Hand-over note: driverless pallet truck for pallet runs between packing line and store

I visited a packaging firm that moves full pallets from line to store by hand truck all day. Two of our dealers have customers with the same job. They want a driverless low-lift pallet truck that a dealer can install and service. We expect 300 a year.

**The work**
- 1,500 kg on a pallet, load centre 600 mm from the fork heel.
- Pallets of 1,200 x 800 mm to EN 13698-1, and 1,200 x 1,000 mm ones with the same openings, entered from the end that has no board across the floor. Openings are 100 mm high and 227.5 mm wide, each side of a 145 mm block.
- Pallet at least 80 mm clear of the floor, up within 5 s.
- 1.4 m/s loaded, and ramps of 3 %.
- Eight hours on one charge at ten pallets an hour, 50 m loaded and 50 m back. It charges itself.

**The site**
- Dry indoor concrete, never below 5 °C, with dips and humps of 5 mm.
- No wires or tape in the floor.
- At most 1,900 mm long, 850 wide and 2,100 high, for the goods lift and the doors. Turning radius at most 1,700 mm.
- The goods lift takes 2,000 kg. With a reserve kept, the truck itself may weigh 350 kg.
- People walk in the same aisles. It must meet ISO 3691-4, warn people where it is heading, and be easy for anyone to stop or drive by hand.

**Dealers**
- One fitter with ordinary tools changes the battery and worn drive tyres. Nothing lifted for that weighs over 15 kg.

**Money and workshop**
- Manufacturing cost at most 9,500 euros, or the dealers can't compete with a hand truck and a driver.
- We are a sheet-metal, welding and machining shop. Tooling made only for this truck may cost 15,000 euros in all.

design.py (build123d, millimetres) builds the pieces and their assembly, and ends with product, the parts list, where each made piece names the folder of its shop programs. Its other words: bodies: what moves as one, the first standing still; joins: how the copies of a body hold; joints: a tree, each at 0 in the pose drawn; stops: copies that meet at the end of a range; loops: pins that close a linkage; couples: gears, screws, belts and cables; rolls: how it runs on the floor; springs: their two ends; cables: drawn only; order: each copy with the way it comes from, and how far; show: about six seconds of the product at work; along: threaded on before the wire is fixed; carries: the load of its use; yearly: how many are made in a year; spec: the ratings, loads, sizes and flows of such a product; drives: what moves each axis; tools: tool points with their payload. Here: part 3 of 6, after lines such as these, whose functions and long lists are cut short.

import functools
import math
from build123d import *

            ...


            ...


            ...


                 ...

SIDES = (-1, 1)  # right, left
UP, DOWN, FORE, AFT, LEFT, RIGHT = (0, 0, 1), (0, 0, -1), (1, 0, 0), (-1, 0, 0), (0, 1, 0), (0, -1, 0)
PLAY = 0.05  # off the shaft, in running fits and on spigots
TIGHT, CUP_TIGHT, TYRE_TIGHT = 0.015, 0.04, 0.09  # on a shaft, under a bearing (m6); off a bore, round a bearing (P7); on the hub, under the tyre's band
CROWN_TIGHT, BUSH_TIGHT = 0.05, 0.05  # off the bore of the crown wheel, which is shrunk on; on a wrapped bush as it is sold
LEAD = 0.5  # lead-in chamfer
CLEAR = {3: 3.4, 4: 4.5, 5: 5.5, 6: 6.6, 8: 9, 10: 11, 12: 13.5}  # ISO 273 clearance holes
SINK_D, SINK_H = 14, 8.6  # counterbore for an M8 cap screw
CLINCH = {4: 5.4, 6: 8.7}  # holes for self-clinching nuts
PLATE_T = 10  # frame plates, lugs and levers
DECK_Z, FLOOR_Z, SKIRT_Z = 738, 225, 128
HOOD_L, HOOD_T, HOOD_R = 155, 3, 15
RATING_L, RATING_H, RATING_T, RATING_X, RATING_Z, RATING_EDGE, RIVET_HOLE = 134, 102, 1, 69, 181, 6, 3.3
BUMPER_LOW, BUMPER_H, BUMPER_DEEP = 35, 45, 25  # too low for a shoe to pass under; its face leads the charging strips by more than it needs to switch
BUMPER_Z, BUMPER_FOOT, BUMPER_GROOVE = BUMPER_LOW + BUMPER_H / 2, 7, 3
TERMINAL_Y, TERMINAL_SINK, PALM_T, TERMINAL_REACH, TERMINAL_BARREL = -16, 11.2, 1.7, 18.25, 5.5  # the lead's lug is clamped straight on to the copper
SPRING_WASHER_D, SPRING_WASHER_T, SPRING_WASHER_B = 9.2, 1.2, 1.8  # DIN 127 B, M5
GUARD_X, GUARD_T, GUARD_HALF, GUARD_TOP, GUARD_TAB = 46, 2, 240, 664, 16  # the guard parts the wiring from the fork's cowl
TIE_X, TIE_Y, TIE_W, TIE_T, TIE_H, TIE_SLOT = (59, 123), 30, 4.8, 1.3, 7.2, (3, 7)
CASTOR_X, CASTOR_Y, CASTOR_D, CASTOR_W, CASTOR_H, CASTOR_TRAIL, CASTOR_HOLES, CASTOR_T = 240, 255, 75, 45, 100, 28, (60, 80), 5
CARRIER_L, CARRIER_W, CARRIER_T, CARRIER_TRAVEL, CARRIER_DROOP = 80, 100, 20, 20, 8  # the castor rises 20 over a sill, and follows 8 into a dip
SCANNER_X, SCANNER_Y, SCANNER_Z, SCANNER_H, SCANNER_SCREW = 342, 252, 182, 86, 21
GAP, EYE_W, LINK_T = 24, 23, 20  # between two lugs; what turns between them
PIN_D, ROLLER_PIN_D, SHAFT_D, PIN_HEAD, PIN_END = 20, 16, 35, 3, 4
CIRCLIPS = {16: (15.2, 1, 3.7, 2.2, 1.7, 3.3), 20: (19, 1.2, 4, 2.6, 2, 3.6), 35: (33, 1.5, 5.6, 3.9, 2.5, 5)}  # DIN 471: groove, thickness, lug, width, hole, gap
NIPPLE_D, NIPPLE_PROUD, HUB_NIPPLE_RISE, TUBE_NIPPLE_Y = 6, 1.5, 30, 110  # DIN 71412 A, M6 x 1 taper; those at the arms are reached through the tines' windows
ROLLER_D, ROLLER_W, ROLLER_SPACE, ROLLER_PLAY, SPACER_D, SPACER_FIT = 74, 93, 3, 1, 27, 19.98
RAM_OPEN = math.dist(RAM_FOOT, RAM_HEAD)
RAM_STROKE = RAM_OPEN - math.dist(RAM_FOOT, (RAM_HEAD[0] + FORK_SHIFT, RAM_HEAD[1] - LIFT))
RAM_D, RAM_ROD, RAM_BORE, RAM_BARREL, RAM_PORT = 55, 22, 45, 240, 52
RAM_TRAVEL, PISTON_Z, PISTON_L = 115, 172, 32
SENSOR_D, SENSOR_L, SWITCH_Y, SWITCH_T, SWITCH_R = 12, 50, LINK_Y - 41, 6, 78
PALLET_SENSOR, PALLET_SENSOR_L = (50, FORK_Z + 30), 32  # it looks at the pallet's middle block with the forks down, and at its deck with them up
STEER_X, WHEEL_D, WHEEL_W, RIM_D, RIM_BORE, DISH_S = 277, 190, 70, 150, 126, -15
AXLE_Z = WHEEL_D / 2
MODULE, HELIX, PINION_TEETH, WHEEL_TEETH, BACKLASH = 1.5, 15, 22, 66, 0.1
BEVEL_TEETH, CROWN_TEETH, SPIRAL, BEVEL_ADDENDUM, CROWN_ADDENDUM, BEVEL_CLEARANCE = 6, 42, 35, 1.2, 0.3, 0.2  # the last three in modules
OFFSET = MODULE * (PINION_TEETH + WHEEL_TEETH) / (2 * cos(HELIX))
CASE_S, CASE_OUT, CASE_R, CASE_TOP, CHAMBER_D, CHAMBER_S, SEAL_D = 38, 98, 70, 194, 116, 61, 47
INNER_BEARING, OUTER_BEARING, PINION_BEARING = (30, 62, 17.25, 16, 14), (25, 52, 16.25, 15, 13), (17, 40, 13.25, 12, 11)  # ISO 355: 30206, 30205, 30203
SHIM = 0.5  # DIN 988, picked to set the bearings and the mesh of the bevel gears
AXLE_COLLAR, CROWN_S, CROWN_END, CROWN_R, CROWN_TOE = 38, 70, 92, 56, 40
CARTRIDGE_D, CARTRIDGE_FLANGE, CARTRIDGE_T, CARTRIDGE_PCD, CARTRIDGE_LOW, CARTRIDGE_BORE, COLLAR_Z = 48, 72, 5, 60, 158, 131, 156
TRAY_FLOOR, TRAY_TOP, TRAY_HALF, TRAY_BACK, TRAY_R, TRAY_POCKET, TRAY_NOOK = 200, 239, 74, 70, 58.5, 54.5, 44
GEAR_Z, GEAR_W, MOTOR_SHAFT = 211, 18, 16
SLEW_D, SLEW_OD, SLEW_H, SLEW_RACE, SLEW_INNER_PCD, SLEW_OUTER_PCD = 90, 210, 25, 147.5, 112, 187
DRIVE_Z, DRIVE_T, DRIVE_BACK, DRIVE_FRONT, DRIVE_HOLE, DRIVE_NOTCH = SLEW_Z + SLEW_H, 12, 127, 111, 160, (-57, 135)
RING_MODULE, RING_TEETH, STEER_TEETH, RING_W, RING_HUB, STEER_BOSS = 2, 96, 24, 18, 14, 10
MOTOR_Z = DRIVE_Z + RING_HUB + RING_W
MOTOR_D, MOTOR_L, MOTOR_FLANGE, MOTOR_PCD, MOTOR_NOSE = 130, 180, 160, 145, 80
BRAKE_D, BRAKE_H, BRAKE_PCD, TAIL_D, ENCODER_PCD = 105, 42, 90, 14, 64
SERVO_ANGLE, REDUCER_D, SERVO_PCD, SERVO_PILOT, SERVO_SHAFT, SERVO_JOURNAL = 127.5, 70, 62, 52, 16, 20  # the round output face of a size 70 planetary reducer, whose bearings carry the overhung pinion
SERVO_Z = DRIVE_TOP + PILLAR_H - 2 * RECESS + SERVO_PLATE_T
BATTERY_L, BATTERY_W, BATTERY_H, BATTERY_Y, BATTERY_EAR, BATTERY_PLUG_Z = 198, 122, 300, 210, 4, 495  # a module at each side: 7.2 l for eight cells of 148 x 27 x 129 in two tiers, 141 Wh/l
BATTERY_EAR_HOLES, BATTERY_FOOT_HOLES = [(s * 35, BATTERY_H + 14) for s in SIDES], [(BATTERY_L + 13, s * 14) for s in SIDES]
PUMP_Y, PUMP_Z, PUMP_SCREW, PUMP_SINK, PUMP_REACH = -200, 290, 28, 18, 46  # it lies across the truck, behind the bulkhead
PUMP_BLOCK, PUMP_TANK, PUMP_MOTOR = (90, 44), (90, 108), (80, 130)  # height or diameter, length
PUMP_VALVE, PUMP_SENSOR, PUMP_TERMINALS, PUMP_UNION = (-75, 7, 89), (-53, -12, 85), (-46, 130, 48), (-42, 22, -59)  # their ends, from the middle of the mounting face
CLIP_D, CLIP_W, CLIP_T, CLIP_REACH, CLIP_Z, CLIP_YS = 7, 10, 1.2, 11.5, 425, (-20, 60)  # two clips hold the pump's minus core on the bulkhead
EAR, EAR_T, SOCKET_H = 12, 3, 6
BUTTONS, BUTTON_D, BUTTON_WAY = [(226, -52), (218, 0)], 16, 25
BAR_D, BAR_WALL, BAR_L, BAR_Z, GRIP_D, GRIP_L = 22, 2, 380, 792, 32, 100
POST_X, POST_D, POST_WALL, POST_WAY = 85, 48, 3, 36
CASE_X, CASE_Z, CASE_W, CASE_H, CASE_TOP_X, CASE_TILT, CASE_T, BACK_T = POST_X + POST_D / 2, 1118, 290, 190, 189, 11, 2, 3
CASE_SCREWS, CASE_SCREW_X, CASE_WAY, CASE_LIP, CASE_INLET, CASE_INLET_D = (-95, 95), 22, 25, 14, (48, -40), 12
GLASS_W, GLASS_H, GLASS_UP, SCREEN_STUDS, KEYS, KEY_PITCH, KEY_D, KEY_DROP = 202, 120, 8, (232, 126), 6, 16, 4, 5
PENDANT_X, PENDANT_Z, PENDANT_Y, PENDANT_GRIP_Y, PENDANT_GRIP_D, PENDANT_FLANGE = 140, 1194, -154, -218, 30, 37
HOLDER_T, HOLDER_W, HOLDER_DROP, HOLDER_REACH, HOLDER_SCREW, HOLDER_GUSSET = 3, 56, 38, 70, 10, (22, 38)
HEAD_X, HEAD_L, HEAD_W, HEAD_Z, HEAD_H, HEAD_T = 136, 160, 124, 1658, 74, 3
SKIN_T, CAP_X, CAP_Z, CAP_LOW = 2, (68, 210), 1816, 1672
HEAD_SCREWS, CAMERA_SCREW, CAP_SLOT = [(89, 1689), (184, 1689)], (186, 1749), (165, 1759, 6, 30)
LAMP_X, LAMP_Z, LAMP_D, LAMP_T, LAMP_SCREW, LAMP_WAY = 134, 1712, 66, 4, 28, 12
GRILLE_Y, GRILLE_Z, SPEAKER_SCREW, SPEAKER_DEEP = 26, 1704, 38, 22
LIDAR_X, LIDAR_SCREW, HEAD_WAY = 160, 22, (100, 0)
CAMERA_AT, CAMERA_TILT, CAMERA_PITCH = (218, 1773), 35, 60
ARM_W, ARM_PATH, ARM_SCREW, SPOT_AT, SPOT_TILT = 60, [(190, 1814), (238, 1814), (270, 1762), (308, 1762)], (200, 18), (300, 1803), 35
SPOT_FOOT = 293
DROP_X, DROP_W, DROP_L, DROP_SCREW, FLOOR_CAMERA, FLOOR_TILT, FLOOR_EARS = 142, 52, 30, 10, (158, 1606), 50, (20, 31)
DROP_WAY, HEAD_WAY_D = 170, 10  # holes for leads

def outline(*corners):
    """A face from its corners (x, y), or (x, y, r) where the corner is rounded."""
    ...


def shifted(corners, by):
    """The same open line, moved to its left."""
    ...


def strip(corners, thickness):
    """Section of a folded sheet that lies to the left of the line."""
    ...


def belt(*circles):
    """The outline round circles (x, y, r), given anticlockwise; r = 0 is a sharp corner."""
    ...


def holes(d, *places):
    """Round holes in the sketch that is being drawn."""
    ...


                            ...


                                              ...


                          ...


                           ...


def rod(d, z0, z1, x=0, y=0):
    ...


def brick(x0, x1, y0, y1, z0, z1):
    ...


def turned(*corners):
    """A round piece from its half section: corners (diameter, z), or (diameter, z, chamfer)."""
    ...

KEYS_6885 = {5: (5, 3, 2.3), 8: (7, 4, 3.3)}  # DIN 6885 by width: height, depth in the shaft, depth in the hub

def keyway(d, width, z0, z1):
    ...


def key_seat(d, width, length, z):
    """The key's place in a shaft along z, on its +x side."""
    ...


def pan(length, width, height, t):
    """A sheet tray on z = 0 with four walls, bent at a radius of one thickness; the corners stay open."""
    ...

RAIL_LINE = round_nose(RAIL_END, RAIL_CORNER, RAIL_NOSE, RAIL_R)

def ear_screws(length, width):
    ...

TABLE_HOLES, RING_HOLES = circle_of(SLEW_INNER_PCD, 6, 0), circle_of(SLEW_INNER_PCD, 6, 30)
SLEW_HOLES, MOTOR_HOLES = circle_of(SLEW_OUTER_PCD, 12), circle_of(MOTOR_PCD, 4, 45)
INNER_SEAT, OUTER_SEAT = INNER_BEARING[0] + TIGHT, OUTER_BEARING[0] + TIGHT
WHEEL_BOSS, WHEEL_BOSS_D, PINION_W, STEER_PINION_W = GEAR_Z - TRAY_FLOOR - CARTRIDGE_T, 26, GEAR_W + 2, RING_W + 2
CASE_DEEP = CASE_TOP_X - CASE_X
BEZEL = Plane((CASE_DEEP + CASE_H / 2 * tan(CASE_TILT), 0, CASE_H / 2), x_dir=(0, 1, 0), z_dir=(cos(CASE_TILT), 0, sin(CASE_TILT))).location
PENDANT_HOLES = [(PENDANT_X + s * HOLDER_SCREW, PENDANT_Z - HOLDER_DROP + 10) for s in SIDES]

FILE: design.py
def make_screen_case():
    with BuildPart() as case:
        t, half, foot = CASE_T, CASE_W / 2, CASE_DEEP + CASE_H * tan(CASE_TILT)
        line = [(-CASE_LIP, 0), (foot, 0, 2 * t), (CASE_DEEP, CASE_H, 2 * t), (-CASE_LIP, CASE_H)]
        with BuildSketch(Plane.XZ):  # bottom, bezel and top
            add(strip(line, t))
        extrude(amount=half - 2 * t, both=True)
        with BuildSketch(Plane(BEZEL * Plane.XZ.location)):  # the bends to both sides
            add(strip([(half, -3 * t), (half, 0, 2 * t), (-half, 0, 2 * t), (-half, -3 * t)], t))
        extrude(amount=CASE_H / 2 - 2 * t, both=True)
        for s in SIDES:
            with BuildSketch(Plane.XZ.offset(s * (half - t / 2))):
                step = 3 * t / cos(CASE_TILT)
                add(outline((-CASE_LIP, 0.5), (foot - step - 0.5 * tan(CASE_TILT), 0.5), (CASE_DEEP - step + 0.5 * tan(CASE_TILT), CASE_H - 0.5), (-CASE_LIP, CASE_H - 0.5)))
            extrude(amount=t / 2, both=True)
        with BuildSketch(Plane(BEZEL)):
            with Locations((0, GLASS_UP)):
                RectangleRounded(GLASS_W, GLASS_H, 1.5)
            with Locations(*grid(*SCREEN_STUDS, 0, GLASS_UP)):
                Circle(1.5)
            with Locations((0, GLASS_UP - GLASS_H / 2 - KEY_DROP)):  # holes for the screen's keys
                with GridLocations(KEY_PITCH, 0, KEYS, 1):
                    Circle(KEY_D / 2)
        extrude(amount=-t, mode=Mode.SUBTRACT)
        add([rod(CLEAR[4], 0, CASE_H, CASE_SCREW_X, y) for y in CASE_SCREWS] + [rod(CASE_INLET_D, 0, t, *CASE_INLET), rod(POST_D + 2, 0, CASE_H, POST_X - CASE_X)], mode=Mode.SUBTRACT)
        add([rod(CLINCH[4], -t, 0).moved(across(x - CASE_X, -half, z - CASE_Z, -1)) for x, z in PENDANT_HOLES], mode=Mode.SUBTRACT)
    return case.part


def make_pendant_holder():
    with BuildPart() as holder:
        t, half, top = HOLDER_T, HOLDER_W / 2, -2 * HOLDER_T - 1
        with BuildSketch(Plane.XY.offset(top)):  # a gusset is folded out from each side of the leg
            add(strip([(half, -HOLDER_GUSSET[1]), (half, 0, 2 * t), (-half, 0, 2 * t), (-half, -HOLDER_GUSSET[1])], t))
        extrude(amount=-HOLDER_DROP - top)
        with BuildSketch(Plane.YZ):
            add(outline((-HOLDER_GUSSET[0], -HOLDER_DROP), (-HOLDER_GUSSET[1], top), (-HOLDER_GUSSET[1], -HOLDER_DROP)))
        extrude(amount=half, both=True, mode=Mode.SUBTRACT)
        with BuildSketch(Plane.YZ):
            add(strip([(0, -HOLDER_DROP), (0, 0, 2 * t), (-HOLDER_REACH, 0)], t))
        extrude(amount=half - 2 * t, both=True)
        with BuildSketch():
            with Locations((0, PENDANT_GRIP_Y + CASE_W / 2)):
                RectangleRounded(HOLDER_W, HOLDER_W, 8)
        extrude(amount=-t)
        with BuildSketch():
            with Locations((0, PENDANT_GRIP_Y + CASE_W / 2)):
                Circle(PENDANT_FLANGE / 2 + 0.5)
                Rectangle(PENDANT_GRIP_D - 8, 40, align=(Align.CENTER, Align.MAX))  # the lead passes here
        extrude(amount=-t, mode=Mode.SUBTRACT)
        add([rod(CLEAR[4], 0, t).moved(across(s * HOLDER_SCREW, 0, 10 - HOLDER_DROP, -1)) for s in SIDES], mode=Mode.SUBTRACT)
    return holder.part


GRILLE = [(s * GRILLE_Y + y, GRILLE_Z + z) for s in SIDES for y, z in [(0, 0), *circle_of(14, 6, 30), *circle_of(28, 12)]]
DROP_SCREWS = [(DROP_X, s * DROP_SCREW) for s in SIDES]
SPEAKER_SCREWS, SPEAKER_FOOT = [(HEAD_X + HEAD_L / 2 - HEAD_T - SPEAKER_DEEP / 2, s * SPEAKER_SCREW) for s in SIDES], HEAD_Z + HEAD_T - GRILLE_Z + 5


def through_head(d, x, z):
    return rod(d, -HEAD_W, HEAD_W).moved(across(x - HEAD_X, 0, z - HEAD_Z, 1))


def lamp_holes(screw):
    return [through_head(LAMP_WAY, LAMP_X, LAMP_Z), *[through_head(screw, LAMP_X + s * LAMP_SCREW, LAMP_Z) for s in SIDES]]


def make_head_box():
    with BuildPart() as box:
        add(pan(HEAD_L, HEAD_W, HEAD_H, HEAD_T))
        add([through_head(CLINCH[6], *p) for p in HEAD_SCREWS] + lamp_holes(3), mode=Mode.SUBTRACT)
        with BuildSketch(Plane.YZ.offset(HEAD_L / 2)):
            with Locations(*[(y, z - HEAD_Z) for y, z in GRILLE]):
                Circle(3.5 / 2)
        extrude(amount=-HEAD_T, mode=Mode.SUBTRACT)
        add([rod(CLEAR[4], 0, HEAD_T, x - HEAD_X, y) for x, y in SPEAKER_SCREWS], mode=Mode.SUBTRACT)
        add([rod(POST_WAY - 6, 0, HEAD_T, POST_X - HEAD_X), rod(HEAD_WAY_D, 0, HEAD_T, DROP_WAY - HEAD_X)] + [rod(CLINCH[4], 0, HEAD_T, x - HEAD_X, y) for x, y in DROP_SCREWS], mode=Mode.SUBTRACT)
    return box.part


def saddle(half, low, top, t):
    return strip([(half, low), (half, top, 2 * t), (-half, top, 2 * t), (-half, low)], t)


def make_head_lid():
    with BuildPart() as lid:
        with BuildSketch(Plane.YZ):
            add(saddle(HEAD_W / 2 + SKIN_T, 5, HEAD_H + 2 * SKIN_T, SKIN_T))
        extrude(amount=HEAD_L / 2, both=True)
        add([through_head(CLEAR[6], *p) for p in HEAD_SCREWS] + lamp_holes(CLEAR[3]), mode=Mode.SUBTRACT)
        add(rod(26, HEAD_H, HEAD_H + 2 * SKIN_T, HEAD_WAY[0] - HEAD_X), mode=Mode.SUBTRACT)
    return lid.part


CAP_HALF = HEAD_W / 2 + 2 * SKIN_T
LIDAR_SCREWS = [(LIDAR_X + s * LIDAR_SCREW, s * LIDAR_SCREW) for s in SIDES]
ARM_SCREWS = [(ARM_SCREW[0], s * ARM_SCREW[1]) for s in SIDES]


def make_head_cap():
    with BuildPart() as cap:
        top = CAP_Z - HEAD_Z
        with BuildSketch(Plane.YZ.offset(CAP_X[0] - HEAD_X)):
            add(saddle(CAP_HALF, CAP_LOW - HEAD_Z, top, SKIN_T))
        extrude(amount=CAP_X[1] - CAP_X[0])
        add([through_head(CLEAR[6], *p) for p in (*HEAD_SCREWS, CAMERA_SCREW)] + lamp_holes(CLEAR[3]), mode=Mode.SUBTRACT)
        with BuildSketch(Plane.XZ):
            with Locations((CAP_SLOT[0] - HEAD_X, CAP_SLOT[1] - HEAD_Z)):
                SlotOverall(CAP_SLOT[3], CAP_SLOT[2], rotation=90)
        extrude(amount=HEAD_W, both=True, mode=Mode.SUBTRACT)
        add([rod(CLEAR[4], top - SKIN_T, top, x - HEAD_X, y) for x, y in LIDAR_SCREWS + ARM_SCREWS] + [rod(14, top - SKIN_T, top, LIDAR_X - 12 - HEAD_X)], mode=Mode.SUBTRACT)
    return cap.part


CAMERA = Pos(CAMERA_AT[0], 0, CAMERA_AT[1]) * Rot(0, 90 + CAMERA_TILT, 0)  # z looks forward and down
FLOOR_EYE = Pos(FLOOR_CAMERA[0], 0, FLOOR_CAMERA[1]) * Rot(0, 90 + FLOOR_TILT, 0)
FLOOR_SCREWS = [(FLOOR_CAMERA[0] - back * cos(FLOOR_TILT), FLOOR_CAMERA[1] + back * sin(FLOOR_TILT)) for back in FLOOR_EARS]


def make_camera_bracket():
    with BuildPart() as bracket:
        pivot = (CAMERA.inverse() * Pos(CAMERA_SCREW[0], 0, CAMERA_SCREW[1])).position
        with BuildSketch(Plane.YZ):
            add(saddle(CAP_HALF - SKIN_T, -40, 0, HEAD_T))
        extrude(amount=50, both=True)
        with BuildSketch(Plane.XZ):
            add(outline((-16, 1), (-16, -24, 4), (pivot.X + 10, -24, 8), (pivot.X + 10, pivot.Z + 2), (pivot.X + 6, pivot.Z + 6), (pivot.X + 6, 1)))
        extrude(amount=HEAD_W, both=True, mode=Mode.INTERSECT)
        add(rod(CLINCH[6], -HEAD_W, HEAD_W).moved(across(pivot.X, 0, pivot.Z, 1)), mode=Mode.SUBTRACT)
        add([rod(CLEAR[3], -HEAD_T, 0, 0, s * CAMERA_PITCH / 2) for s in SIDES] + [rod(10, -HEAD_T, 0)], mode=Mode.SUBTRACT)
    return bracket.part


SPOT_SLOPE = (Vector(ARM_PATH[2][0], 0, ARM_PATH[2][1]) - Vector(ARM_PATH[1][0], 0, ARM_PATH[1][1])).normalized()
SPOT_WAY = facing(*(Vector(ARM_PATH[1][0], 0, ARM_PATH[1][1]) + SPOT_SLOPE * 18.5), (-SPOT_SLOPE.Z, 0, SPOT_SLOPE.X))  # for the lamp's lead


def make_spot_arm():
    with BuildPart() as arm:
        with BuildSketch(Plane.XZ):
            a, b, c, d = [(x - ARM_PATH[0][0], z - ARM_PATH[0][1]) for x, z in ARM_PATH]
            add(strip([d, (*c, HEAD_T), (*b, 2 * HEAD_T), a], HEAD_T))
        extrude(amount=ARM_W / 2, both=True)
        add([rod(CLINCH[4], -HEAD_T, 0, x - ARM_PATH[0][0], y) for x, y in ARM_SCREWS], mode=Mode.SUBTRACT)
        add(rod(CLEAR[6], d[1] - HEAD_T, d[1], SPOT_FOOT - ARM_PATH[0][0]), mode=Mode.SUBTRACT)
        add(rod(HEAD_WAY_D, -10, 10).moved(Pos(-ARM_PATH[0][0], 0, -ARM_PATH[0][1]) * SPOT_WAY), mode=Mode.SUBTRACT)
    return arm.part


def make_camera_hanger():
    with BuildPart() as hanger:
        x, z = FLOOR_CAMERA[0] - DROP_X, FLOOR_CAMERA[1] - HEAD_Z
        with BuildSketch(Plane.YZ):
            add(saddle(DROP_W / 2, z - 20, 0, SKIN_T))
        extrude(amount=50, both=True)
        with BuildSketch(Plane.XZ):
            half = DROP_L / 2
            add(outline((-half, 1), (-half, z + 18, 10), (x - 4, z - 12, 8), (x + 13, z + 2, 8), (half, z + 24, 10), (half, 1)))
        extrude(amount=DROP_W, both=True, mode=Mode.INTERSECT)
        add([rod(CLEAR[4], -DROP_W, DROP_W).moved(across(p[0] - DROP_X, 0, p[1] - HEAD_Z, 1)) for p in FLOOR_SCREWS], mode=Mode.SUBTRACT)
        add([rod(CLEAR[4], -SKIN_T, 0, 0, s * DROP_SCREW) for s in SIDES], mode=Mode.SUBTRACT)
    return hanger.part


# ---------------------------------------------------------------- standard parts
CAP_HEADS = {3: (5.5, 2.5), 4: (7, 3), 5: (8.5, 4), 6: (10, 5), 8: (13, 6), 10: (16, 8), 12: (18, 10)}  # ISO 4762: head, key
BUTTON_HEADS = {3: (5.7, 1.65, 2), 4: (7.6, 2.2, 2.5), 6: (10.5, 3.3, 4), 8: (14, 4.4, 5)}  # ISO 7380: head, height, key


def socketed(blank, key, top, depth):
    with BuildPart() as screw:
        add(blank)
        with BuildSketch(Plane.XY.offset(top)):
            RegularPolygon(key / 2, 6, major_radius=False)
        extrude(amount=-depth, mode=Mode.SUBTRACT)
    return screw.part


@functools.cache
def cap_screw(d, length):
    head, key = CAP_HEADS[d]
    return socketed(turned((0, -length), (d, -length, d / 10), (d, 0), (head, 0), (head, d, d / 10), (0, d)), key, d, 0.55 * d)


@functools.cache
def button_screw(d, length):
    head, high, key = BUTTON_HEADS[d]
    blank = turned((0, -length), (d, -length, d / 10), (d, 0), (head, 0), (head, 0.15 * high), (0.9 * head, 0.42 * high), (0.7 * head, 0.8 * high), (1.25 * key, high), (0, high))
    return socketed(blank, key, high, 0.6 * high)


@functools.cache
def sunk_screw(d, length):
    return socketed(turned((0, -length), (d, -length, d / 10), (d, -0.62 * d), (2.24 * d, 0), (0, 0)), 0.62 * d, 0, 0.4 * d)


@functools.cache
def nut(d, flats, high):
    with BuildPart() as piece:
        with BuildSketch():
            RegularPolygon(flats / 2, 6, major_radius=False)
            holes(d, (0, 0))
        extrude(amount=high)
    return piece.part


@functools.cache
def ring(bore, outside, z0, z1):
    return turned((bore, z0), (outside, z0), (outside, z1), (bore, z1))


@functools.cache
def shim(bore, outside):
    return ring(bore + 0.1, outside - 0.2, -SHIM, 0)


@functools.cache
def clinch_nut(d, outside, high):
    """Its shank is pressed into the sheet, whose face lies on z = 0."""
    return turned((d, -0.9), (CLINCH[d], -0.9), (CLINCH[d], 0), (outside, 0), (outside, high), (d, high))


@functools.cache
def flanged_bush(bore, outside, length, flange):
    wall = (outside - bore) / 2
    return turned((bore, wall - length), (outside + BUSH_TIGHT, wall - length, 0.4), (outside + BUSH_TIGHT, 0), (flange, 0), (flange, wall), (bore, wall))


@functools.cache
def circlip(d):
    """DIN 471, as it sits in its groove, from z = 0 up."""
    groove, thick, lug, wide, eye, gap = CIRCLIPS[d]
    inner, apart = groove / 2, gap / 2 + eye
    with BuildPart() as clip:
        with BuildSketch() as flat:
            with Locations((0, 0.2 * wide)):
                Circle(inner + 0.8 * wide)
            with Locations(*[(s * apart, -0.6 * inner) for s in SIDES]):
                Rectangle(2 * eye, inner + lug, align=(Align.CENTER, Align.MAX))
            Circle(inner + lug, mode=Mode.INTERSECT)
            Circle(inner, mode=Mode.SUBTRACT)
            Rectangle(gap, inner + 2 * lug, align=(Align.CENTER, Align.MAX), mode=Mode.SUBTRACT)
            fillet(flat.vertices(), 0.15 * wide)
            holes(eye, *[(s * apart, -math.sqrt((inner + lug - eye) ** 2 - apart ** 2)) for s in SIDES])
        extrude(amount=thick)
    return clip.part


ROLLER_SETS = {30: (7.5, 16, 13.856, 11.927, -100.123, 111.295), 25: (6.3, 16, 13.856, 11.921, -82.886, 93.196), 17: (5.4, 14, 13.134, 11.054, -66.056, 74.325)}  # by bore: roller, count, angles of race and roller, apex, reach


@functools.cache
def taper_bearing(bore, outside, total, wide, cup_wide):
    """Cup, and cone with rollers and cage; the cup's back lies on z = 0."""
    roller, count, race, lean, apex, reach = ROLLER_SETS[bore]
    with BuildPart() as cup:
        add(rod(outside, 0, cup_wide))
        fillet(cup.edges().group_by(Axis.Z)[0], 1)
        add(Solid.make_cone(0.04 - apex * tan(race), 0.04 + (cup_wide - apex) * tan(race), cup_wide), mode=Mode.SUBTRACT)
    long, low, high = 0.68 * wide, total - 0.87 * wide, total - 0.19 * wide
    small, large = [2 * (z - apex) * tan(2 * lean - race) + 0.1 for z in (low, high)]
    cage, flare = (bore + outside) / 4 + 0.2 * roller, 0.41 * wide * tan(lean)
    with BuildPart() as cone:
        with Locations((0, 0, (low + high) / 2)):
            Cone(cage - flare, cage + flare, 0.82 * wide)
            Cone(cage - flare - 0.12 * roller, cage + flare - 0.12 * roller, 0.82 * wide, mode=Mode.SUBTRACT)
        with Locations(*[Rot(0, 0, 360 * k / count) * Pos(0, 0, apex) * Rot(0, lean, 0) * Pos(0, 0, reach) for k in range(count)]):
            Cone((reach - long / 2) * tan(race - lean), (reach + long / 2) * tan(race - lean), long)
        add(turned((bore, total - wide), (small + 0.24 * roller, total - wide), (small + 0.24 * roller, low), (small, low), (large, high), (large + 0.7 * roller, high), (large + 0.7 * roller, total), (bore, total)))
        fillet(cone.edges().filter_by(GeomType.CIRCLE).group_by(Axis.Z)[-1].sort_by(SortBy.RADIUS)[0], 1)
    return cup.part, cone.part


@functools.cache
def wrapped_bush(bore, outside):
    with BuildPart() as bush:
        add(turned((bore, 0, 0.2), (outside - 0.44, 0), (outside + BUSH_TIGHT, 0.6), (outside + BUSH_TIGHT, 19.4), (outside - 0.44, 20), (bore, 20, 0.2)))
        add(brick(-0.122, 0.122, -outside, 0, 0, 20), mode=Mode.SUBTRACT)  # the joint
    return bush.part


@functools.cache
def parallel_key(width, length):
    with BuildPart() as key:
        with BuildSketch():
            SlotOverall(length, width)
        extrude(amount=KEYS_6885[width][0])
        chamfer(key.edges().group_by(Axis.Z)[0] + key.edges().group_by(Axis.Z)[-1], 0.3)
    return key.part


@functools.cache
def grommet(hole, bore, flange, panel):
    """The panel's outer face lies on z = 0."""
    with BuildPart() as piece:
        add([rod(flange, 0, 2), rod(flange, -panel - 2, -panel)])
        fillet(piece.edges(), 0.8)
        add(rod(hole, -panel, 0))
        Hole(bore / 2)
    return piece.part


@functools.cache
def sleeve_grommet(hole, bore, flange):
    """It is squeezed into a hole that opens at z = 0."""
    return turned((bore, -7), (hole + 0.6, -7, 0.6), (hole + 0.6, 0), (flange, 0), (flange, 1.5, LEAD), (bore, 1.5))


def make_slewing_outer_ring():
    with BuildPart() as outer:
        gap, mid = SLEW_RACE + 0.5, SLEW_H / 2
        add(turned((gap, 0), (SLEW_OD, 0, 1.2), (SLEW_OD, SLEW_H, 1.2), (gap, SLEW_H), (gap, mid + 6.9), (SLEW_RACE + 14.3, mid), (gap, mid - 6.9)))
        with Locations(*[Pos(*p) * Rot(180, 0, 0) for p in SLEW_HOLES]):
            CounterBoreHole(CLEAR[8] / 2, SINK_D / 2, SINK_H)
    return outer.part


def make_slewing_inner_ring():
    with BuildPart() as inner:
        gap, mid = SLEW_RACE - 0.5, SLEW_H / 2
        add(turned((SLEW_D, 0, 1.2), (gap, 0), (gap, mid - 7.3), (SLEW_RACE + 14.2, mid), (gap, mid + 7.3), (gap, SLEW_H), (SLEW_D, SLEW_H, 1.2)))
        add([rod(8, 0, SLEW_H, *p) for p in TABLE_HOLES + RING_HOLES], mode=Mode.SUBTRACT)
    return inner.part


def make_o_ring():
    with BuildPart() as seal:
        Torus((113 + 1.5) / 2, 1.5 / 2)
    return seal.part


def make_shaft_seal():
    return turned((30, 0), (SEAL_D, 0), (SEAL_D, 7), (44, 7), (44, 2), (34, 2), (34, 6), (30, 6))


RIVET_D, RIVET_HEAD, RIVET_GRIP = 3.2, 6.7, HOOD_T + RATING_T


def make_rivet():
    with BuildPart() as rivet:
        with BuildSketch(Plane.XZ):
            with BuildLine():
                tail = (0.54 * RIVET_D, -RIVET_GRIP - RIVET_D)
                Polyline((RIVET_HEAD / 2, 0.45), (RIVET_HEAD / 2, 0), (RIVET_D / 2, 0), (RIVET_D / 2, -RIVET_GRIP))
                Spline((RIVET_D / 2, -RIVET_GRIP), (2.3, -RIVET_GRIP - 0.4 * RIVET_D), tail, tangents=((1, 0), (-0.2, -1)))
                Polyline(tail, (1, tail[1]), (1, 1.3))
                ThreePointArc((1, 1.3), (0.32 * RIVET_HEAD, 1.06), (RIVET_HEAD / 2, 0.45))
            make_face()
        revolve(axis=Axis.Z)
    return rivet.part


def make_rivet_mandrel():
    with BuildPart() as mandrel:
        tail = -RIVET_GRIP - RIVET_D
        add([rod(2, tail, 0.39), rod(0.92 * RIVET_D, tail - 0.4 * RIVET_D, tail)])
        fillet(mandrel.edges().group_by(Axis.Z)[0], 0.25 * RIVET_D)
    return mandrel.part


def make_spring_washer():
    with BuildPart() as washer:
        add(ring(SPRING_WASHER_D - 2 * SPRING_WASHER_B, SPRING_WASHER_D, 0, SPRING_WASHER_T))
        with Locations(Location((SPRING_WASHER_D / 2, 0, SPRING_WASHER_T / 2), (30, 0, 0))):  # the slanting split
            Box(SPRING_WASHER_D / 2, 0.12 * SPRING_WASHER_B + 0.1, 4 * SPRING_WASHER_T, mode=Mode.SUBTRACT)
    return washer.part

def make_grease_nipple():
    with BuildPart() as nipple:
        add(turned((2.5, -5.5), (NIPPLE_D, -5.5, 0.6), (NIPPLE_D, 3), (4.9, 4.4), (4.9, 5.8), (6.5, 6.8), (6.5, 7.9), (3.2, 10.5), (0, 10.5), (0, 3), (2.5, 3)))
        with BuildSketch():
            RegularPolygon(7 / 2, 6, major_radius=False, rotation=30)
            holes(2.5, (0, 0))
        extrude(amount=3)
    return nipple.part


def make_cable_tie():
    """Drawn tight round the bridge's floor, whose top lies on z = 0, and the cables on it; its tail is cut off."""
    with BuildPart() as tie:
        span, high = TIE_X[1] - TIE_X[0], TIE_H + GUARD_T
        with BuildSketch(Plane.XZ):
            with Locations((span / 2, high / 2 - GUARD_T)):
                RectangleRounded(span + TIE_T, high + 2 * TIE_T, 0.8 + TIE_T)
                RectangleRounded(span - TIE_T, high, 0.8, mode=Mode.SUBTRACT)
        extrude(amount=TIE_W / 2, both=True)
        with Locations((6, 0, TIE_H)):
            Box(8, 7.9, 5.6, align=(Align.CENTER, Align.CENTER, Align.MIN))
    return tie.part


def make_cable_clip():
    """Drawn with its legs screwed together."""
    with BuildPart() as clip:
        r = CLIP_D / 2 + CLIP_T
        with BuildSketch(Plane.XZ):
            Circle(r, align=(Align.CENTER, Align.MIN))
            Rectangle(CLIP_REACH + CLIP_W / 2, 2 * CLIP_T, align=Align.MIN)
            holes(CLIP_D, (0, r))
        extrude(amount=CLIP_W / 2, both=True)
        fillet(clip.edges().filter_by(Axis.Z).group_by(Axis.X)[-1], 0.4 * CLIP_W)
        add(rod(4.4, 0, 2 * CLIP_T, CLIP_REACH), mode=Mode.SUBTRACT)
    return clip.part


def make_ring_terminal():
    """Its palm lies on z = 0, and its barrel points along +x."""
    with BuildPart() as lug:
        with BuildSketch():
            add(belt((0, 0, 9.5 / 2), (TERMINAL_REACH - 7, -1.5, 0), (TERMINAL_REACH - 7, 1.5, 0)))
            holes(5.3, (0, 0))
        extrude(amount=PALM_T)
        barrel = facing(TERMINAL_REACH, 0, TERMINAL_BARREL / 2 + 0.2, AFT)
        add(rod(TERMINAL_BARREL, 0, 8).moved(barrel))
        add(rod(3.8, 0, 8).moved(barrel), mode=Mode.SUBTRACT)
    return lug.part


# ---------------------------------------------------------------- bought units
def make_castor_plate():
    with BuildPart() as plate:
        with BuildSketch():
            RectangleRounded(CARRIER_L, CARRIER_W, 8)
            holes(CLEAR[8], *grid(*CASTOR_HOLES))
        extrude(amount=-CASTOR_T)
        add(turned((0, -CASTOR_T), (64, -CASTOR_T), (72, -9.9), (16, -9.9), (16, -19.1), (26, -19.1), (22, -22.5), (0, -22.5)))  # upper race and king pin
    return plate.part


def make_castor_fork():
    with BuildPart() as fork:
        axle, half, crown = CASTOR_D / 2 - CASTOR_H, CASTOR_W / 2 + 2.5 + CASTOR_T, -14
        with BuildSketch(Plane.YZ):
            add(strip([(half, axle - 16), (half, crown, 8), (-half, crown, 8), (-half, axle - 16)], CASTOR_T))
        extrude(amount=CASTOR_D, both=True)
        with BuildSketch(Plane.XZ):
            add(belt((-CASTOR_TRAIL, axle, 15), (36, -26, 0), (36, crown + 1, 0), (-36, crown + 1, 0)))
        extrude(amount=CASTOR_D, both=True, mode=Mode.INTERSECT)
        add(turned((0, crown), (72, crown), (72, -10), (0, -10)))
        add(rod(16.2, -24, 0), mode=Mode.SUBTRACT)
        add([rod(12, -half, half).moved(across(-CASTOR_TRAIL, 0, axle, 1))] + [rod(18, half, half + 2.5).moved(across(-CASTOR_TRAIL, 0, axle, s)) for s in SIDES])  # riveted axle
    return fork.part


def make_castor_wheel():
    hub = CASTOR_W / 2 + 2.3
    half = [(12.1, hub), (22, hub), (22, hub - 5), (54, hub - 5), (54, CASTOR_W / 2), (CASTOR_D, CASTOR_W / 2, 3)]
    return turned(*[(c[0], -c[1], *c[2:]) for c in half], *half[::-1])


def make_load_roller():
    half = [(38, ROLLER_W / 2 - 14), (47 - TIGHT, ROLLER_W / 2 - 14), (47 - TIGHT, ROLLER_W / 2), (ROLLER_D, ROLLER_W / 2, 3)]
    return turned(*[(c[0], -c[1], *c[2:]) for c in half], *half[::-1])


def make_drive_tyre():
    half = [(RIM_D, WHEEL_W / 2), (WHEEL_D - 12, WHEEL_W / 2), (WHEEL_D, WHEEL_W / 2 - 5)]
    return turned(*[(d, -z) for d, z in half], *half[::-1])


BEVEL_KEY, MOTOR_KEY = (PINION_BEARING[0], 5, 20, GEAR_Z + 6), (MOTOR_SHAFT, 5, 16, GEAR_Z + GEAR_W / 2 - MOTOR_Z)
BRAKE_KEY, SERVO_KEY = (TAIL_D, 5, 12, MOTOR_L + 10), (SERVO_SHAFT, 5, 25, DRIVE_Z + RING_HUB + (RING_W + STEER_BOSS) / 2 - SERVO_Z)
NUT_Z, PINION_Z, STEER_PINION_Z = GEAR_Z + GEAR_W, GEAR_Z - 1, DRIVE_Z + RING_HUB - 1
BRAKE_HOLES, ENCODER_HOLES = circle_of(BRAKE_PCD, 3, 90), circle_of(ENCODER_PCD, 2)
BRAKE_SOCKET, ENCODER_SOCKET = (46, 270), (275, 13)  # radius and bearing; bearing and height


BEVEL_MODULE, BEVEL_ANGLE = 2 * CROWN_R / CROWN_TEETH, math.degrees(math.atan(BEVEL_TEETH / CROWN_TEETH))
HEEL_REACH, TOE_REACH = CROWN_R / cos(BEVEL_ANGLE), CROWN_TOE / cos(BEVEL_ANGLE)  # cone distances
BEVEL_KEY_TURN, GUK = 90 + 180 / WHEEL_TEETH, (28, 8.6)  # how the pinion's key stands; outside and height of its nut


def above_pitch(modules): return math.degrees(modules * BEVEL_MODULE / HEEL_REACH)


def tooth_gap(count, pitch, addendum, mate, hand, sections):
    """One gap of a spiral bevel gear whose apex is the origin: spherical involutes of 20 degrees along a logarithmic spiral. It crosses +x at the middle of the face."""
    pressure, middle = math.degrees(math.atan(tan(20) / cos(SPIRAL))), (HEEL_REACH + TOE_REACH) / 2
    base = math.degrees(math.asin(sin(pitch) * cos(pressure)))
    root, tip = pitch - above_pitch(mate + BEVEL_CLEARANCE), pitch + above_pitch(addendum + 0.05)
    def involute(cone): return math.degrees(math.acos(min(cos(cone) / cos(base), 1)) / sin(base) - math.acos(min(tan(base) / tan(cone), 1)))
    def half(cone): return math.degrees((math.pi / 2 - (addendum - mate) * tan(pressure) + BACKLASH / BEVEL_MODULE) / count) + involute(cone) - involute(pitch)
    def spiral(reach): return hand * math.degrees(tan(SPIRAL) * math.log(reach / middle) / sin(pitch))
    def ray(cone, turn): return Vector(*polar(sin(cone), turn), cos(cone))
    wires = []
    for k in range(sections):
        reach = TOE_REACH - 2 + k * (HEEL_REACH - TOE_REACH + 3.5) / (sections - 1)
        def point(cone, turn):
            far = reach
            for _ in range(4):
                way = ray(cone, turn + spiral(far))
                far = reach / way.dot(ray(pitch, spiral(reach)))
            return way * far
        foot = max(root, base)
        flanks = [[point(cone, s * half(cone)) for cone in (foot + (tip - foot) * part for part in (0, 0.1, 0.25, 0.5, 0.75, 1))] for s in SIDES]
        floor = [flanks[0][0], *[point(root, s * half(foot)) for s in SIDES if root < base], flanks[1][0]]
        roof = [flanks[1][-1], point(tip + above_pitch(1), 0), flanks[0][-1]]
        wires.append(Wire([Edge.make_spline(flank) for flank in flanks] + [Edge.make_line(a, b) for line in (floor, roof) for a, b in zip(line, line[1:])]))
    return Solid.make_loft(wires)


def make_bevel_pinion():
    with BuildPart() as shaft:
        def tip(z): return 2 * z * tan(BEVEL_ANGLE + above_pitch(BEVEL_ADDENDUM)), AXLE_Z + z
        add(turned((0, AXLE_Z + CROWN_TOE), tip(CROWN_TOE), tip(CROWN_R + 1), (23, AXLE_Z + CROWN_R + 1), (23, COLLAR_Z - SHIM), (PINION_BEARING[0] + TIGHT, COLLAR_Z - SHIM),
                   (PINION_BEARING[0] + TIGHT, GEAR_Z - WHEEL_BOSS), (PINION_BEARING[0], GEAR_Z - WHEEL_BOSS), (PINION_BEARING[0], NUT_Z + 9, 0.8), (0, NUT_Z + 9)))
        add(key_seat(*BEVEL_KEY), mode=Mode.SUBTRACT)
        gap = tooth_gap(BEVEL_TEETH, BEVEL_ANGLE, BEVEL_ADDENDUM, CROWN_ADDENDUM, 1, 9)
        with Locations(Pos(0, 0, AXLE_Z) * Rot(0, 0, 180 / BEVEL_TEETH - 90 - BEVEL_KEY_TURN)):
            with PolarLocations(0, BEVEL_TEETH):
                add(gap, mode=Mode.SUBTRACT)
    return shaft.part


def make_crown_wheel():
    with BuildPart() as crown:
        def tip(r): return 2 * r, OFFSET + r * tan(BEVEL_ANGLE - above_pitch(CROWN_ADDENDUM))
        bore = INNER_SEAT - CROWN_TIGHT
        add(turned((bore, CROWN_S), (48, CROWN_S), (48, 79), (2 * CROWN_TOE, 79), tip(CROWN_TOE), tip(CROWN_R), (2 * CROWN_R, 88, 1), (44, 88), (44, CROWN_END), (bore, CROWN_END)))
        add(keyway(INNER_SEAT, 8, CROWN_S, CROWN_END), mode=Mode.SUBTRACT)
        gap = tooth_gap(CROWN_TEETH, 90 - BEVEL_ANGLE, CROWN_ADDENDUM, BEVEL_ADDENDUM, -1, 4)
        with Locations(Pos(0, 0, OFFSET) * Rot(0, 0, 90)):
            with PolarLocations(0, CROWN_TEETH):
                add(gap, mode=Mode.SUBTRACT)
    return crown.part


def make_pinion_nut():
    with BuildPart() as piece:
        add(turned((PINION_BEARING[0], 0), (GUK[0], 0, 1), (GUK[0], 5.5), (GUK[0] - 4, 5.5), (GUK[0] - 4, GUK[1], 1), (PINION_BEARING[0], GUK[1])))
        with PolarLocations(GUK[0] / 2, 4):
            Box(3.6, 4, 2 * GUK[1], mode=Mode.SUBTRACT)
    return piece.part


def make_traction_motor():
    with BuildPart() as motor:
        nose, spigot = TRAY_TOP + 1 - MOTOR_Z, MOTOR_NOSE - PLAY
        add(turned((20.1, nose), (spigot, nose, 1), (spigot, 0), (MOTOR_FLANGE, 0), (MOTOR_FLANGE, 12, 1), (MOTOR_D, 12), (MOTOR_D, MOTOR_L, 3), (20.1, MOTOR_L), (20.1, 160.2), (71, 160.2), (71, 19.8), (20.1, 19.8)))
        add([ring(MOTOR_D - 8, MOTOR_D + 2, z, z + 5) for z in range(30, 120, 12)], mode=Mode.SUBTRACT)  # cooling ribs
        add(brick(-20, 20, -90, -58, 126, 170))  # terminal box
        add([rod(CLEAR[8], 0, 12, *p) for p in MOTOR_HOLES] + [rod(5, MOTOR_L - 12, MOTOR_L, *p) for p in BRAKE_HOLES], mode=Mode.SUBTRACT)
    return motor.part


def make_traction_rotor():
    with BuildPart() as rotor:
        seat, tail = PINION_Z - MOTOR_Z, MOTOR_L + BRAKE_H + 22
        groove = [(MOTOR_SHAFT, seat - 1.15), (CIRCLIPS[16][0], seat - 1.15), (CIRCLIPS[16][0], seat - 0.05), (MOTOR_SHAFT, seat - 0.05)]
        add(turned((0, seat - 4), (MOTOR_SHAFT, seat - 4, 0.8), *groove, (MOTOR_SHAFT, seat + GEAR_W + 2), (20, seat + GEAR_W + 2), (20, 20), (70, 20), (70, 160), (20, 160), (20, MOTOR_L + 1), (TAIL_D, MOTOR_L + 1), (TAIL_D, tail, 0.8), (0, tail)))
        add([key_seat(*MOTOR_KEY), key_seat(*BRAKE_KEY)], mode=Mode.SUBTRACT)
    return rotor.part


def make_brake_body():
    with BuildPart() as brake:
        add(turned((78, 0), (BRAKE_D, 0), (BRAKE_D, 13), (BRAKE_D - 4, 13), (BRAKE_D - 4, 14), (BRAKE_D, 14), (BRAKE_D, BRAKE_H, 2), (30, BRAKE_H), (30, 7.2), (78, 7.2)))
        add([brick(-8, 8, 50, 56, 16, BRAKE_H), rod(8, BRAKE_H, BRAKE_H + SOCKET_H, *polar(*BRAKE_SOCKET))])  # hand release, socket
        add([rod(CLEAR[5], 0, BRAKE_H, *p) for p in BRAKE_HOLES] + [rod(3, BRAKE_H - 8, BRAKE_H, *p) for p in ENCODER_HOLES], mode=Mode.SUBTRACT)
    return brake.part


def make_brake_disc():
    with BuildPart() as disc:
        add(turned((TAIL_D, 1), (24, 1), (24, 0.1), (76, 0.1), (76, 7.1), (28, 7.1), (28, 20), (TAIL_D, 20)))
        add(keyway(TAIL_D, 5, 0, 20), mode=Mode.SUBTRACT)
    return disc.part


ENCODER_OUTLET = Rot(0, 0, ENCODER_SOCKET[0]) * facing(28, 16, ENCODER_SOCKET[1], LEFT)  # its lead leaves on a tangent


def make_encoder_body():
    with BuildPart() as encoder:
        add(turned((22.1, 0), (72, 0), (72, 3), (54, 3), (54, 26, 2), (0, 26), (0, 23), (22.1, 23), (22.1, 14.1), (44, 14.1), (44, 11.9), (22.1, 11.9)))
        add(rod(9, -16, 0).moved(ENCODER_OUTLET))
        add([rod(CLEAR[3], 0, 3, *p) for p in ENCODER_HOLES], mode=Mode.SUBTRACT)
    return encoder.part


def make_encoder_disc():
    return turned((TAIL_D, 2), (22, 2), (22, 12), (42, 12), (42, 14), (22, 14), (22, 20), (TAIL_D, 20))


SERVO_L = 205


def make_steering_servo():
    with BuildPart() as servo:
        bore = SERVO_JOURNAL + 0.1
        add(turned((bore, -3), (SERVO_PILOT - PLAY, -3, LEAD), (SERVO_PILOT - PLAY, 0), (REDUCER_D, 0), (REDUCER_D, 66), (0, 66), (0, 30.1), (40.2, 30.1), (40.2, 19.9), (bore, 19.9)))  # planetary reducer
        with BuildSketch(Plane.XY.offset(66)):
            RectangleRounded(60, 60, 8)
        extrude(amount=SERVO_L - 66)
        chamfer(servo.edges().group_by(Axis.Z)[-1], 3)
        add(rod(16, SERVO_L, SERVO_L + 10))
        add([rod(5, 0, 10, *p) for p in circle_of(SERVO_PCD, 4, 45)], mode=Mode.SUBTRACT)
    return servo.part


def make_steering_output():
    with BuildPart() as shaft:
        end, shoulder = STEER_PINION_Z + 0.5 - SERVO_Z, STEER_PINION_Z + STEER_PINION_W + STEER_BOSS - SERVO_Z
        add(turned((0, end), (SERVO_SHAFT, end, LEAD), (SERVO_SHAFT, shoulder), (SERVO_JOURNAL, shoulder), (SERVO_JOURNAL, 20), (40, 20), (40, 30), (0, 30)))
        add([key_seat(*SERVO_KEY), rod(5, end, end + 13)], mode=Mode.SUBTRACT)
    return shaft.part


def cylinder_eye(way):
    with BuildPart() as eye:
        with BuildSketch(Plane.XZ):
            add(belt((0, 0, 19), (way * 15, way * 28, 0), (-way * 15, way * 28, 0)))
            holes(PIN_D + 0.1, (0, 0))
        extrude(amount=EYE_W / 2, both=True)
    return eye.part


def make_cylinder_barrel():
    with BuildPart() as barrel:
        add(cylinder_eye(1))
        floor = PISTON_Z - round(RAM_STROKE, 1)
        head = floor + RAM_TRAVEL + PISTON_L
        add(turned((0, 28), (RAM_D, 28, 2), (RAM_D, RAM_BARREL, 2), (RAM_ROD + 0.1, RAM_BARREL), (RAM_ROD + 0.1, head), (RAM_BORE, head), (RAM_BORE, floor), (20, floor), (20, RAM_PORT - 5), (0, RAM_PORT - 5)))
        add([rod(22, 24, 37).moved(across(0, 0, RAM_PORT, -1)), rod(15, 37, 52).moved(across(0, 0, RAM_PORT, -1)), rod(14, 24, 35).moved(across(0, 0, 200, -1))])  # G1/4 port with its union; breather
        add(rod(6, 0, 52).moved(across(0, 0, RAM_PORT, -1)), mode=Mode.SUBTRACT)
    return barrel.part


def make_cylinder_rod():
    with BuildPart() as ram:
        add(cylinder_eye(-1))
        add([rod(RAM_ROD, PISTON_Z - RAM_OPEN, -27), rod(RAM_BORE - 0.1, PISTON_Z - RAM_OPEN, PISTON_Z + PISTON_L - RAM_OPEN)])
    return ram.part


def make_pump_pack():
    with BuildPart() as pack:
        top, half = PUMP_BLOCK[0] / 2, PUMP_BLOCK[1] / 2
        add(brick(-PUMP_REACH - top, 0, -half, half, -top, top))  # manifold with pump and valves
        for side, (d, length) in zip(SIDES, (PUMP_TANK, PUMP_MOTOR)):
            add(turned((0, 0), (d, 0), (d, length, 6), (0, length)).moved(across(-PUMP_REACH, side * half, 0, side)))
        add([rod(d, 0, z, x, y) for d, (x, y, z) in ((28, PUMP_VALVE), (18, PUMP_SENSOR), (30, PUMP_TERMINALS))])
        add([rod(20, -top - 16, 0, -70), rod(22, 0, top + 14, -PUMP_REACH, -PUMP_TANK[1])])  # relief valve, filler
        x, y, z = PUMP_UNION
        add([brick(x - 9, x + 9, -9, 9, z - 9, 0), rod(16, 0, y).moved(across(x, 0, z, 1))])  # G1/4 elbow
        add([rod(8, 0, 18).moved(facing(0, 0, s * PUMP_SCREW, AFT)) for s in SIDES], mode=Mode.SUBTRACT)
    return pack.part


def make_battery():
    with BuildPart() as battery:
        half = BATTERY_W / 2
        add(brick(0, BATTERY_L, -half, half, 0, BATTERY_H))
        fillet(battery.edges().filter_by(Axis.Z).group_by(Axis.X)[-1], 8)
        add([brick(0, BATTERY_EAR, -48, 48, BATTERY_H, BATTERY_H + 26), brick(BATTERY_L, BATTERY_L + 23, -24, 24, 0, BATTERY_EAR)])  # ear, foot
        add([brick(50, 150, -16, 16, BATTERY_H - 24, BATTERY_H), brick(0, 16, -15, 15, BATTERY_PLUG_Z - FLOOR_Z - 10, BATTERY_PLUG_Z - FLOOR_Z + 10)], mode=Mode.SUBTRACT)  # hand hold, socket for power and signals
        add(brick(50, 150, -6, 6, BATTERY_H - 6, BATTERY_H))
        with BuildSketch(Plane.XZ):  # front handle
            add(strip([(BATTERY_L, 150), (BATTERY_L + 28, 150, 10), (BATTERY_L + 28, 260, 10), (BATTERY_L, 260)], 4))
        extrude(amount=9, both=True)
        add([rod(CLEAR[8], 0, BATTERY_EAR).moved(facing(0, y, z, FORE)) for y, z in BATTERY_EAR_HOLES], mode=Mode.SUBTRACT)
        add([rod(CLEAR[8], 0, BATTERY_EAR, x, y) for x, y in BATTERY_FOOT_HOLES], mode=Mode.SUBTRACT)
    return battery.part


def make_battery_plug():
    with BuildPart() as plug:
        add([brick(0, 16, -15.04, 15.04, -10.04, 10.04), brick(-26, 0, -17, 17, -12, 12)])
    return plug.part


def unit_case(length, width, height, sockets=(), fins=0, corner=3):
    """A cased unit on a base plate with two ears; sockets (x, y, d) stand on its lid, and a finned one has a socket strip at each end."""
    with BuildPart() as unit:
        with BuildSketch():
            RectangleRounded(length, width, 4)
            holes(CLEAR[4], *ear_screws(length, width))
        extrude(amount=EAR_T)
        with BuildSketch(Plane.XY.offset(EAR_T)):
            RectangleRounded(length - 2 * EAR, width, corner)
        extrude(amount=height - EAR_T)
        chamfer(unit.edges().group_by(Axis.Z)[-1], 1.5)
        for x, y, d in sockets:
            add(rod(d, height, height + SOCKET_H, x, y))
        if fins:
            with Locations((0, 0, height)):
                with GridLocations(0, (width - 8) / fins, 1, fins):
                    Box(length, 4, 16, mode=Mode.SUBTRACT)
            add(brick(2 - length / 2, EAR - length / 2, 15 - width / 2, width / 2 - 3, 10, 34))
            add(brick(length / 2 - EAR, length / 2 - 2, 3 - width / 2, width / 2 - 15, 10, 34))
    return unit.part


def make_scanner():
    with BuildPart() as scanner:
        with BuildSketch():
            RectangleRounded(54, 54, 5)
            holes(CLEAR[4], *[(-SCANNER_SCREW, s * SCANNER_SCREW) for s in SIDES])
        extrude(amount=-5)
        add(turned((0, -5), (50, -5), (50, -52), (46, -54), (42, -SCANNER_H, 2), (0, -SCANNER_H)))
        add(rod(12, -32, 32).moved(across(0, 0, -20, 1)))  # an M12 socket at each side
    return scanner.part


def make_sensor():
    return turned((0, 0), (SENSOR_D, 0, LEAD), (SENSOR_D, -SENSOR_L + 10), (10, -SENSOR_L + 10), (10, -SENSOR_L), (0, -SENSOR_L))


def make_pallet_sensor():
    """Short, with its lead at the side, to clear the rocker."""
    return turned((0, 0), (SENSOR_D, 0, LEAD), (SENSOR_D, -PALLET_SENSOR_L + 7), (10, -PALLET_SENSOR_L + 7), (10, -PALLET_SENSOR_L, LEAD), (0, -PALLET_SENSOR_L))


def make_safety_edge():
    with BuildPart() as edge:
        with BuildSketch():
            add(strip(shifted(RAIL_LINE, -BUMPER_DEEP), BUMPER_DEEP))
        extrude(amount=BUMPER_H / 2, both=True)
        outside = Wire(outline(*shifted(RAIL_LINE, -BUMPER_DEEP)).outer_wire())
        fillet([e for e in edge.edges() if abs(e.center().Z) > 1 and outside.distance_to(Vector((e @ 0.5).X, (e @ 0.5).Y)) < 0.01], 11)
        for s in SIDES:  # a groove parts the profile's foot from its hollow nose
            with BuildSketch(Plane.XY.offset(s * BUMPER_H / 2)):
                add(strip(shifted(RAIL_LINE, -BUMPER_FOOT - BUMPER_GROOVE), BUMPER_GROOVE))
            extrude(amount=-s * BUMPER_GROOVE, mode=Mode.SUBTRACT)
    return edge.part


def make_stop_body():
    return turned((0, -13), (22, -13), (22, 0), (29.5, 0), (29.5, 11, 1), (18.3, 11), (18.3, 4), (0, 4))


def make_stop_head():
    with BuildPart() as head:
        add([rod(40, 20, 39), rod(18, 10, 20)])
        fillet(head.edges().group_by(Axis.Z)[-1], 9)
    return head.part


def make_stop_contacts():
    with BuildPart() as contacts:
        add([brick(-15, 15, -15, 15, -19, -13), brick(-10, 10, -19, 19, -47, -19)])
    return contacts.part


ISOLATOR_GRIP, ISOLATOR_H = HOOD_T + PLATE_T, 46


def make_isolator_body():
    with BuildPart() as body:
        add([brick(-18, 18, -24, 24, -ISOLATOR_GRIP - ISOLATOR_H, -ISOLATOR_GRIP), rod(22, -ISOLATOR_GRIP, 14), rod(10, 14, 40)])
    return body.part


def make_isolator_knob():
    with BuildPart() as knob:
        add(turned((9.92, 24), (20, 24), (20, 34), (52, 38), (52, 48, 3), (0, 48), (0, 40), (9.92, 40)))
        with Locations((0, 0, 42)):
            with PolarLocations(31, 6):
                Cylinder(10, 20, mode=Mode.SUBTRACT)
    return knob.part


def make_push_button():
    return turned((0, -32), (13, -32), (13, -22), (BUTTON_D, -22), (BUTTON_D, 0), (22, 0), (22, 3, 1), (18, 3), (18, 12, 1.5), (0, 12))


def make_grip():
    ribs = [c for z in range(12, GRIP_L - 8, 10) for c in ((GRIP_D, z), (GRIP_D - 3, z + 1.5), (GRIP_D, z + 3))]
    bore = BAR_D - 0.6  # stretched over the bar
    return turned((bore, 0), (GRIP_D + 2, 0, 1), (GRIP_D + 2, 6), (GRIP_D, 7), *ribs, (GRIP_D, GRIP_L), (bore, GRIP_L))


def make_bar_plug():
    bore = BAR_D - 2 * BAR_WALL - 0.2
    return turned((0, -16), (bore, -16, 1), (bore, 0), (GRIP_D + 1, 0), (GRIP_D + 1, 6, 1.5), (0, 6))


def make_screen():
    with BuildPart() as screen:
        with BuildSketch():
            RectangleRounded(SCREEN_STUDS[0] + 12, SCREEN_STUDS[1] + 24, 5)
            holes(CLEAR[3], *grid(*SCREEN_STUDS))
        extrude(amount=-3)
        add(brick(-106, 106, -68, 68, -26, -3))
    return screen.part


def make_screen_glass():
    with BuildPart() as glass:
        with BuildSketch():
            RectangleRounded(GLASS_W - 0.6, GLASS_H - 0.6, 1.5)
        extrude(amount=CASE_T - 0.2)
    return glass.part


PENDANT_ROWS = [(0, 70, 68), (34, 84, 82), (82, 82, 73)]  # from its back: width, height
PENDANT_FRONT, THUMB_WHEEL = PENDANT_ROWS[-1][0], facing(0, -PENDANT_ROWS[1][0], 32, FORE)
PENDANT_GRIP, PENDANT_GRIP_L = PENDANT_GRIP_Y - PENDANT_Y, 104


def pendant_outline(width, height, grow=0):
    half, low, high = width / 2 + grow, (-grow, 9 + grow), (height + grow, 20 + grow)
    return outline((-half, *low), (half, *low), (half, *high), (-half, *high))


def make_pendant():
    with BuildPart() as pendant:
        for y, width, height in PENDANT_ROWS:
            with BuildSketch(Plane.XZ.offset(y)):
                add(pendant_outline(width, height))
        loft(ruled=True)
        (seam, *waist), (_, *mouth) = PENDANT_ROWS[1:]
        with BuildSketch(Plane.XZ.offset(seam)):  # seam between the halves of the case
            add(pendant_outline(*waist, 1))
            add(pendant_outline(*waist, -1), mode=Mode.SUBTRACT)
        extrude(amount=0.5, both=True, mode=Mode.SUBTRACT)
        with BuildSketch(Plane.XZ.offset(PENDANT_FRONT)):  # rim that guards the keys
            add(pendant_outline(*mouth))
            add(pendant_outline(*mouth, -2.5), mode=Mode.SUBTRACT)
        extrude(amount=6)
        foot = -PENDANT_GRIP_L
        add(turned((0, 1), (PENDANT_FLANGE, 1), (PENDANT_FLANGE, -4), (PENDANT_GRIP_D, -8), (PENDANT_GRIP_D - 2, foot + 12), (PENDANT_FLANGE, foot + 9), (PENDANT_FLANGE, foot + 6),
                   (PENDANT_GRIP_D - 4, foot + 4), (PENDANT_GRIP_D - 4, foot), (0, foot)).moved(Pos(0, PENDANT_GRIP)))
        with BuildSketch(Plane(THUMB_WHEEL).offset(30)):  # bezel of the thumb wheel
            RectangleRounded(26, 26, 2)
        extrude(amount=14)
        add(rod(22, PENDANT_FRONT - 1, PENDANT_FRONT + 14).moved(across(0, 0, 48, -1)))  # stop button
    return pendant.part


def make_pendant_face():
    with BuildPart() as face:
        with BuildSketch(Plane.XZ.offset(PENDANT_FRONT)):
            add(outline((-37, 4, 7), (37, 4, 7), (37, 69, 17), (-37, 69, 17)))
            holes(23, (0, 48))
        extrude(amount=3)
        front = PENDANT_FRONT + 3
        add([rod(d, front - 1, front + 3).moved(across(x, 0, z, -1)) for d, x, z in ((10, -18, 20), (10, 0, 24), (10, 18, 20), (7, 24, 52))])  # lift, horn, lower; lamp
        add([turned((0, front - 1), (5, front - 1), (5, front + 1.2, 0.8), (0, front + 1.2)).moved(across(s * 30, 0, z, -1)) for s in SIDES for z in (11, 60)])  # screw heads
    return face.part


def make_pendant_wheel():
    return turned((0, 44), (18, 44), (16, 49, 1.5), (0, 49))
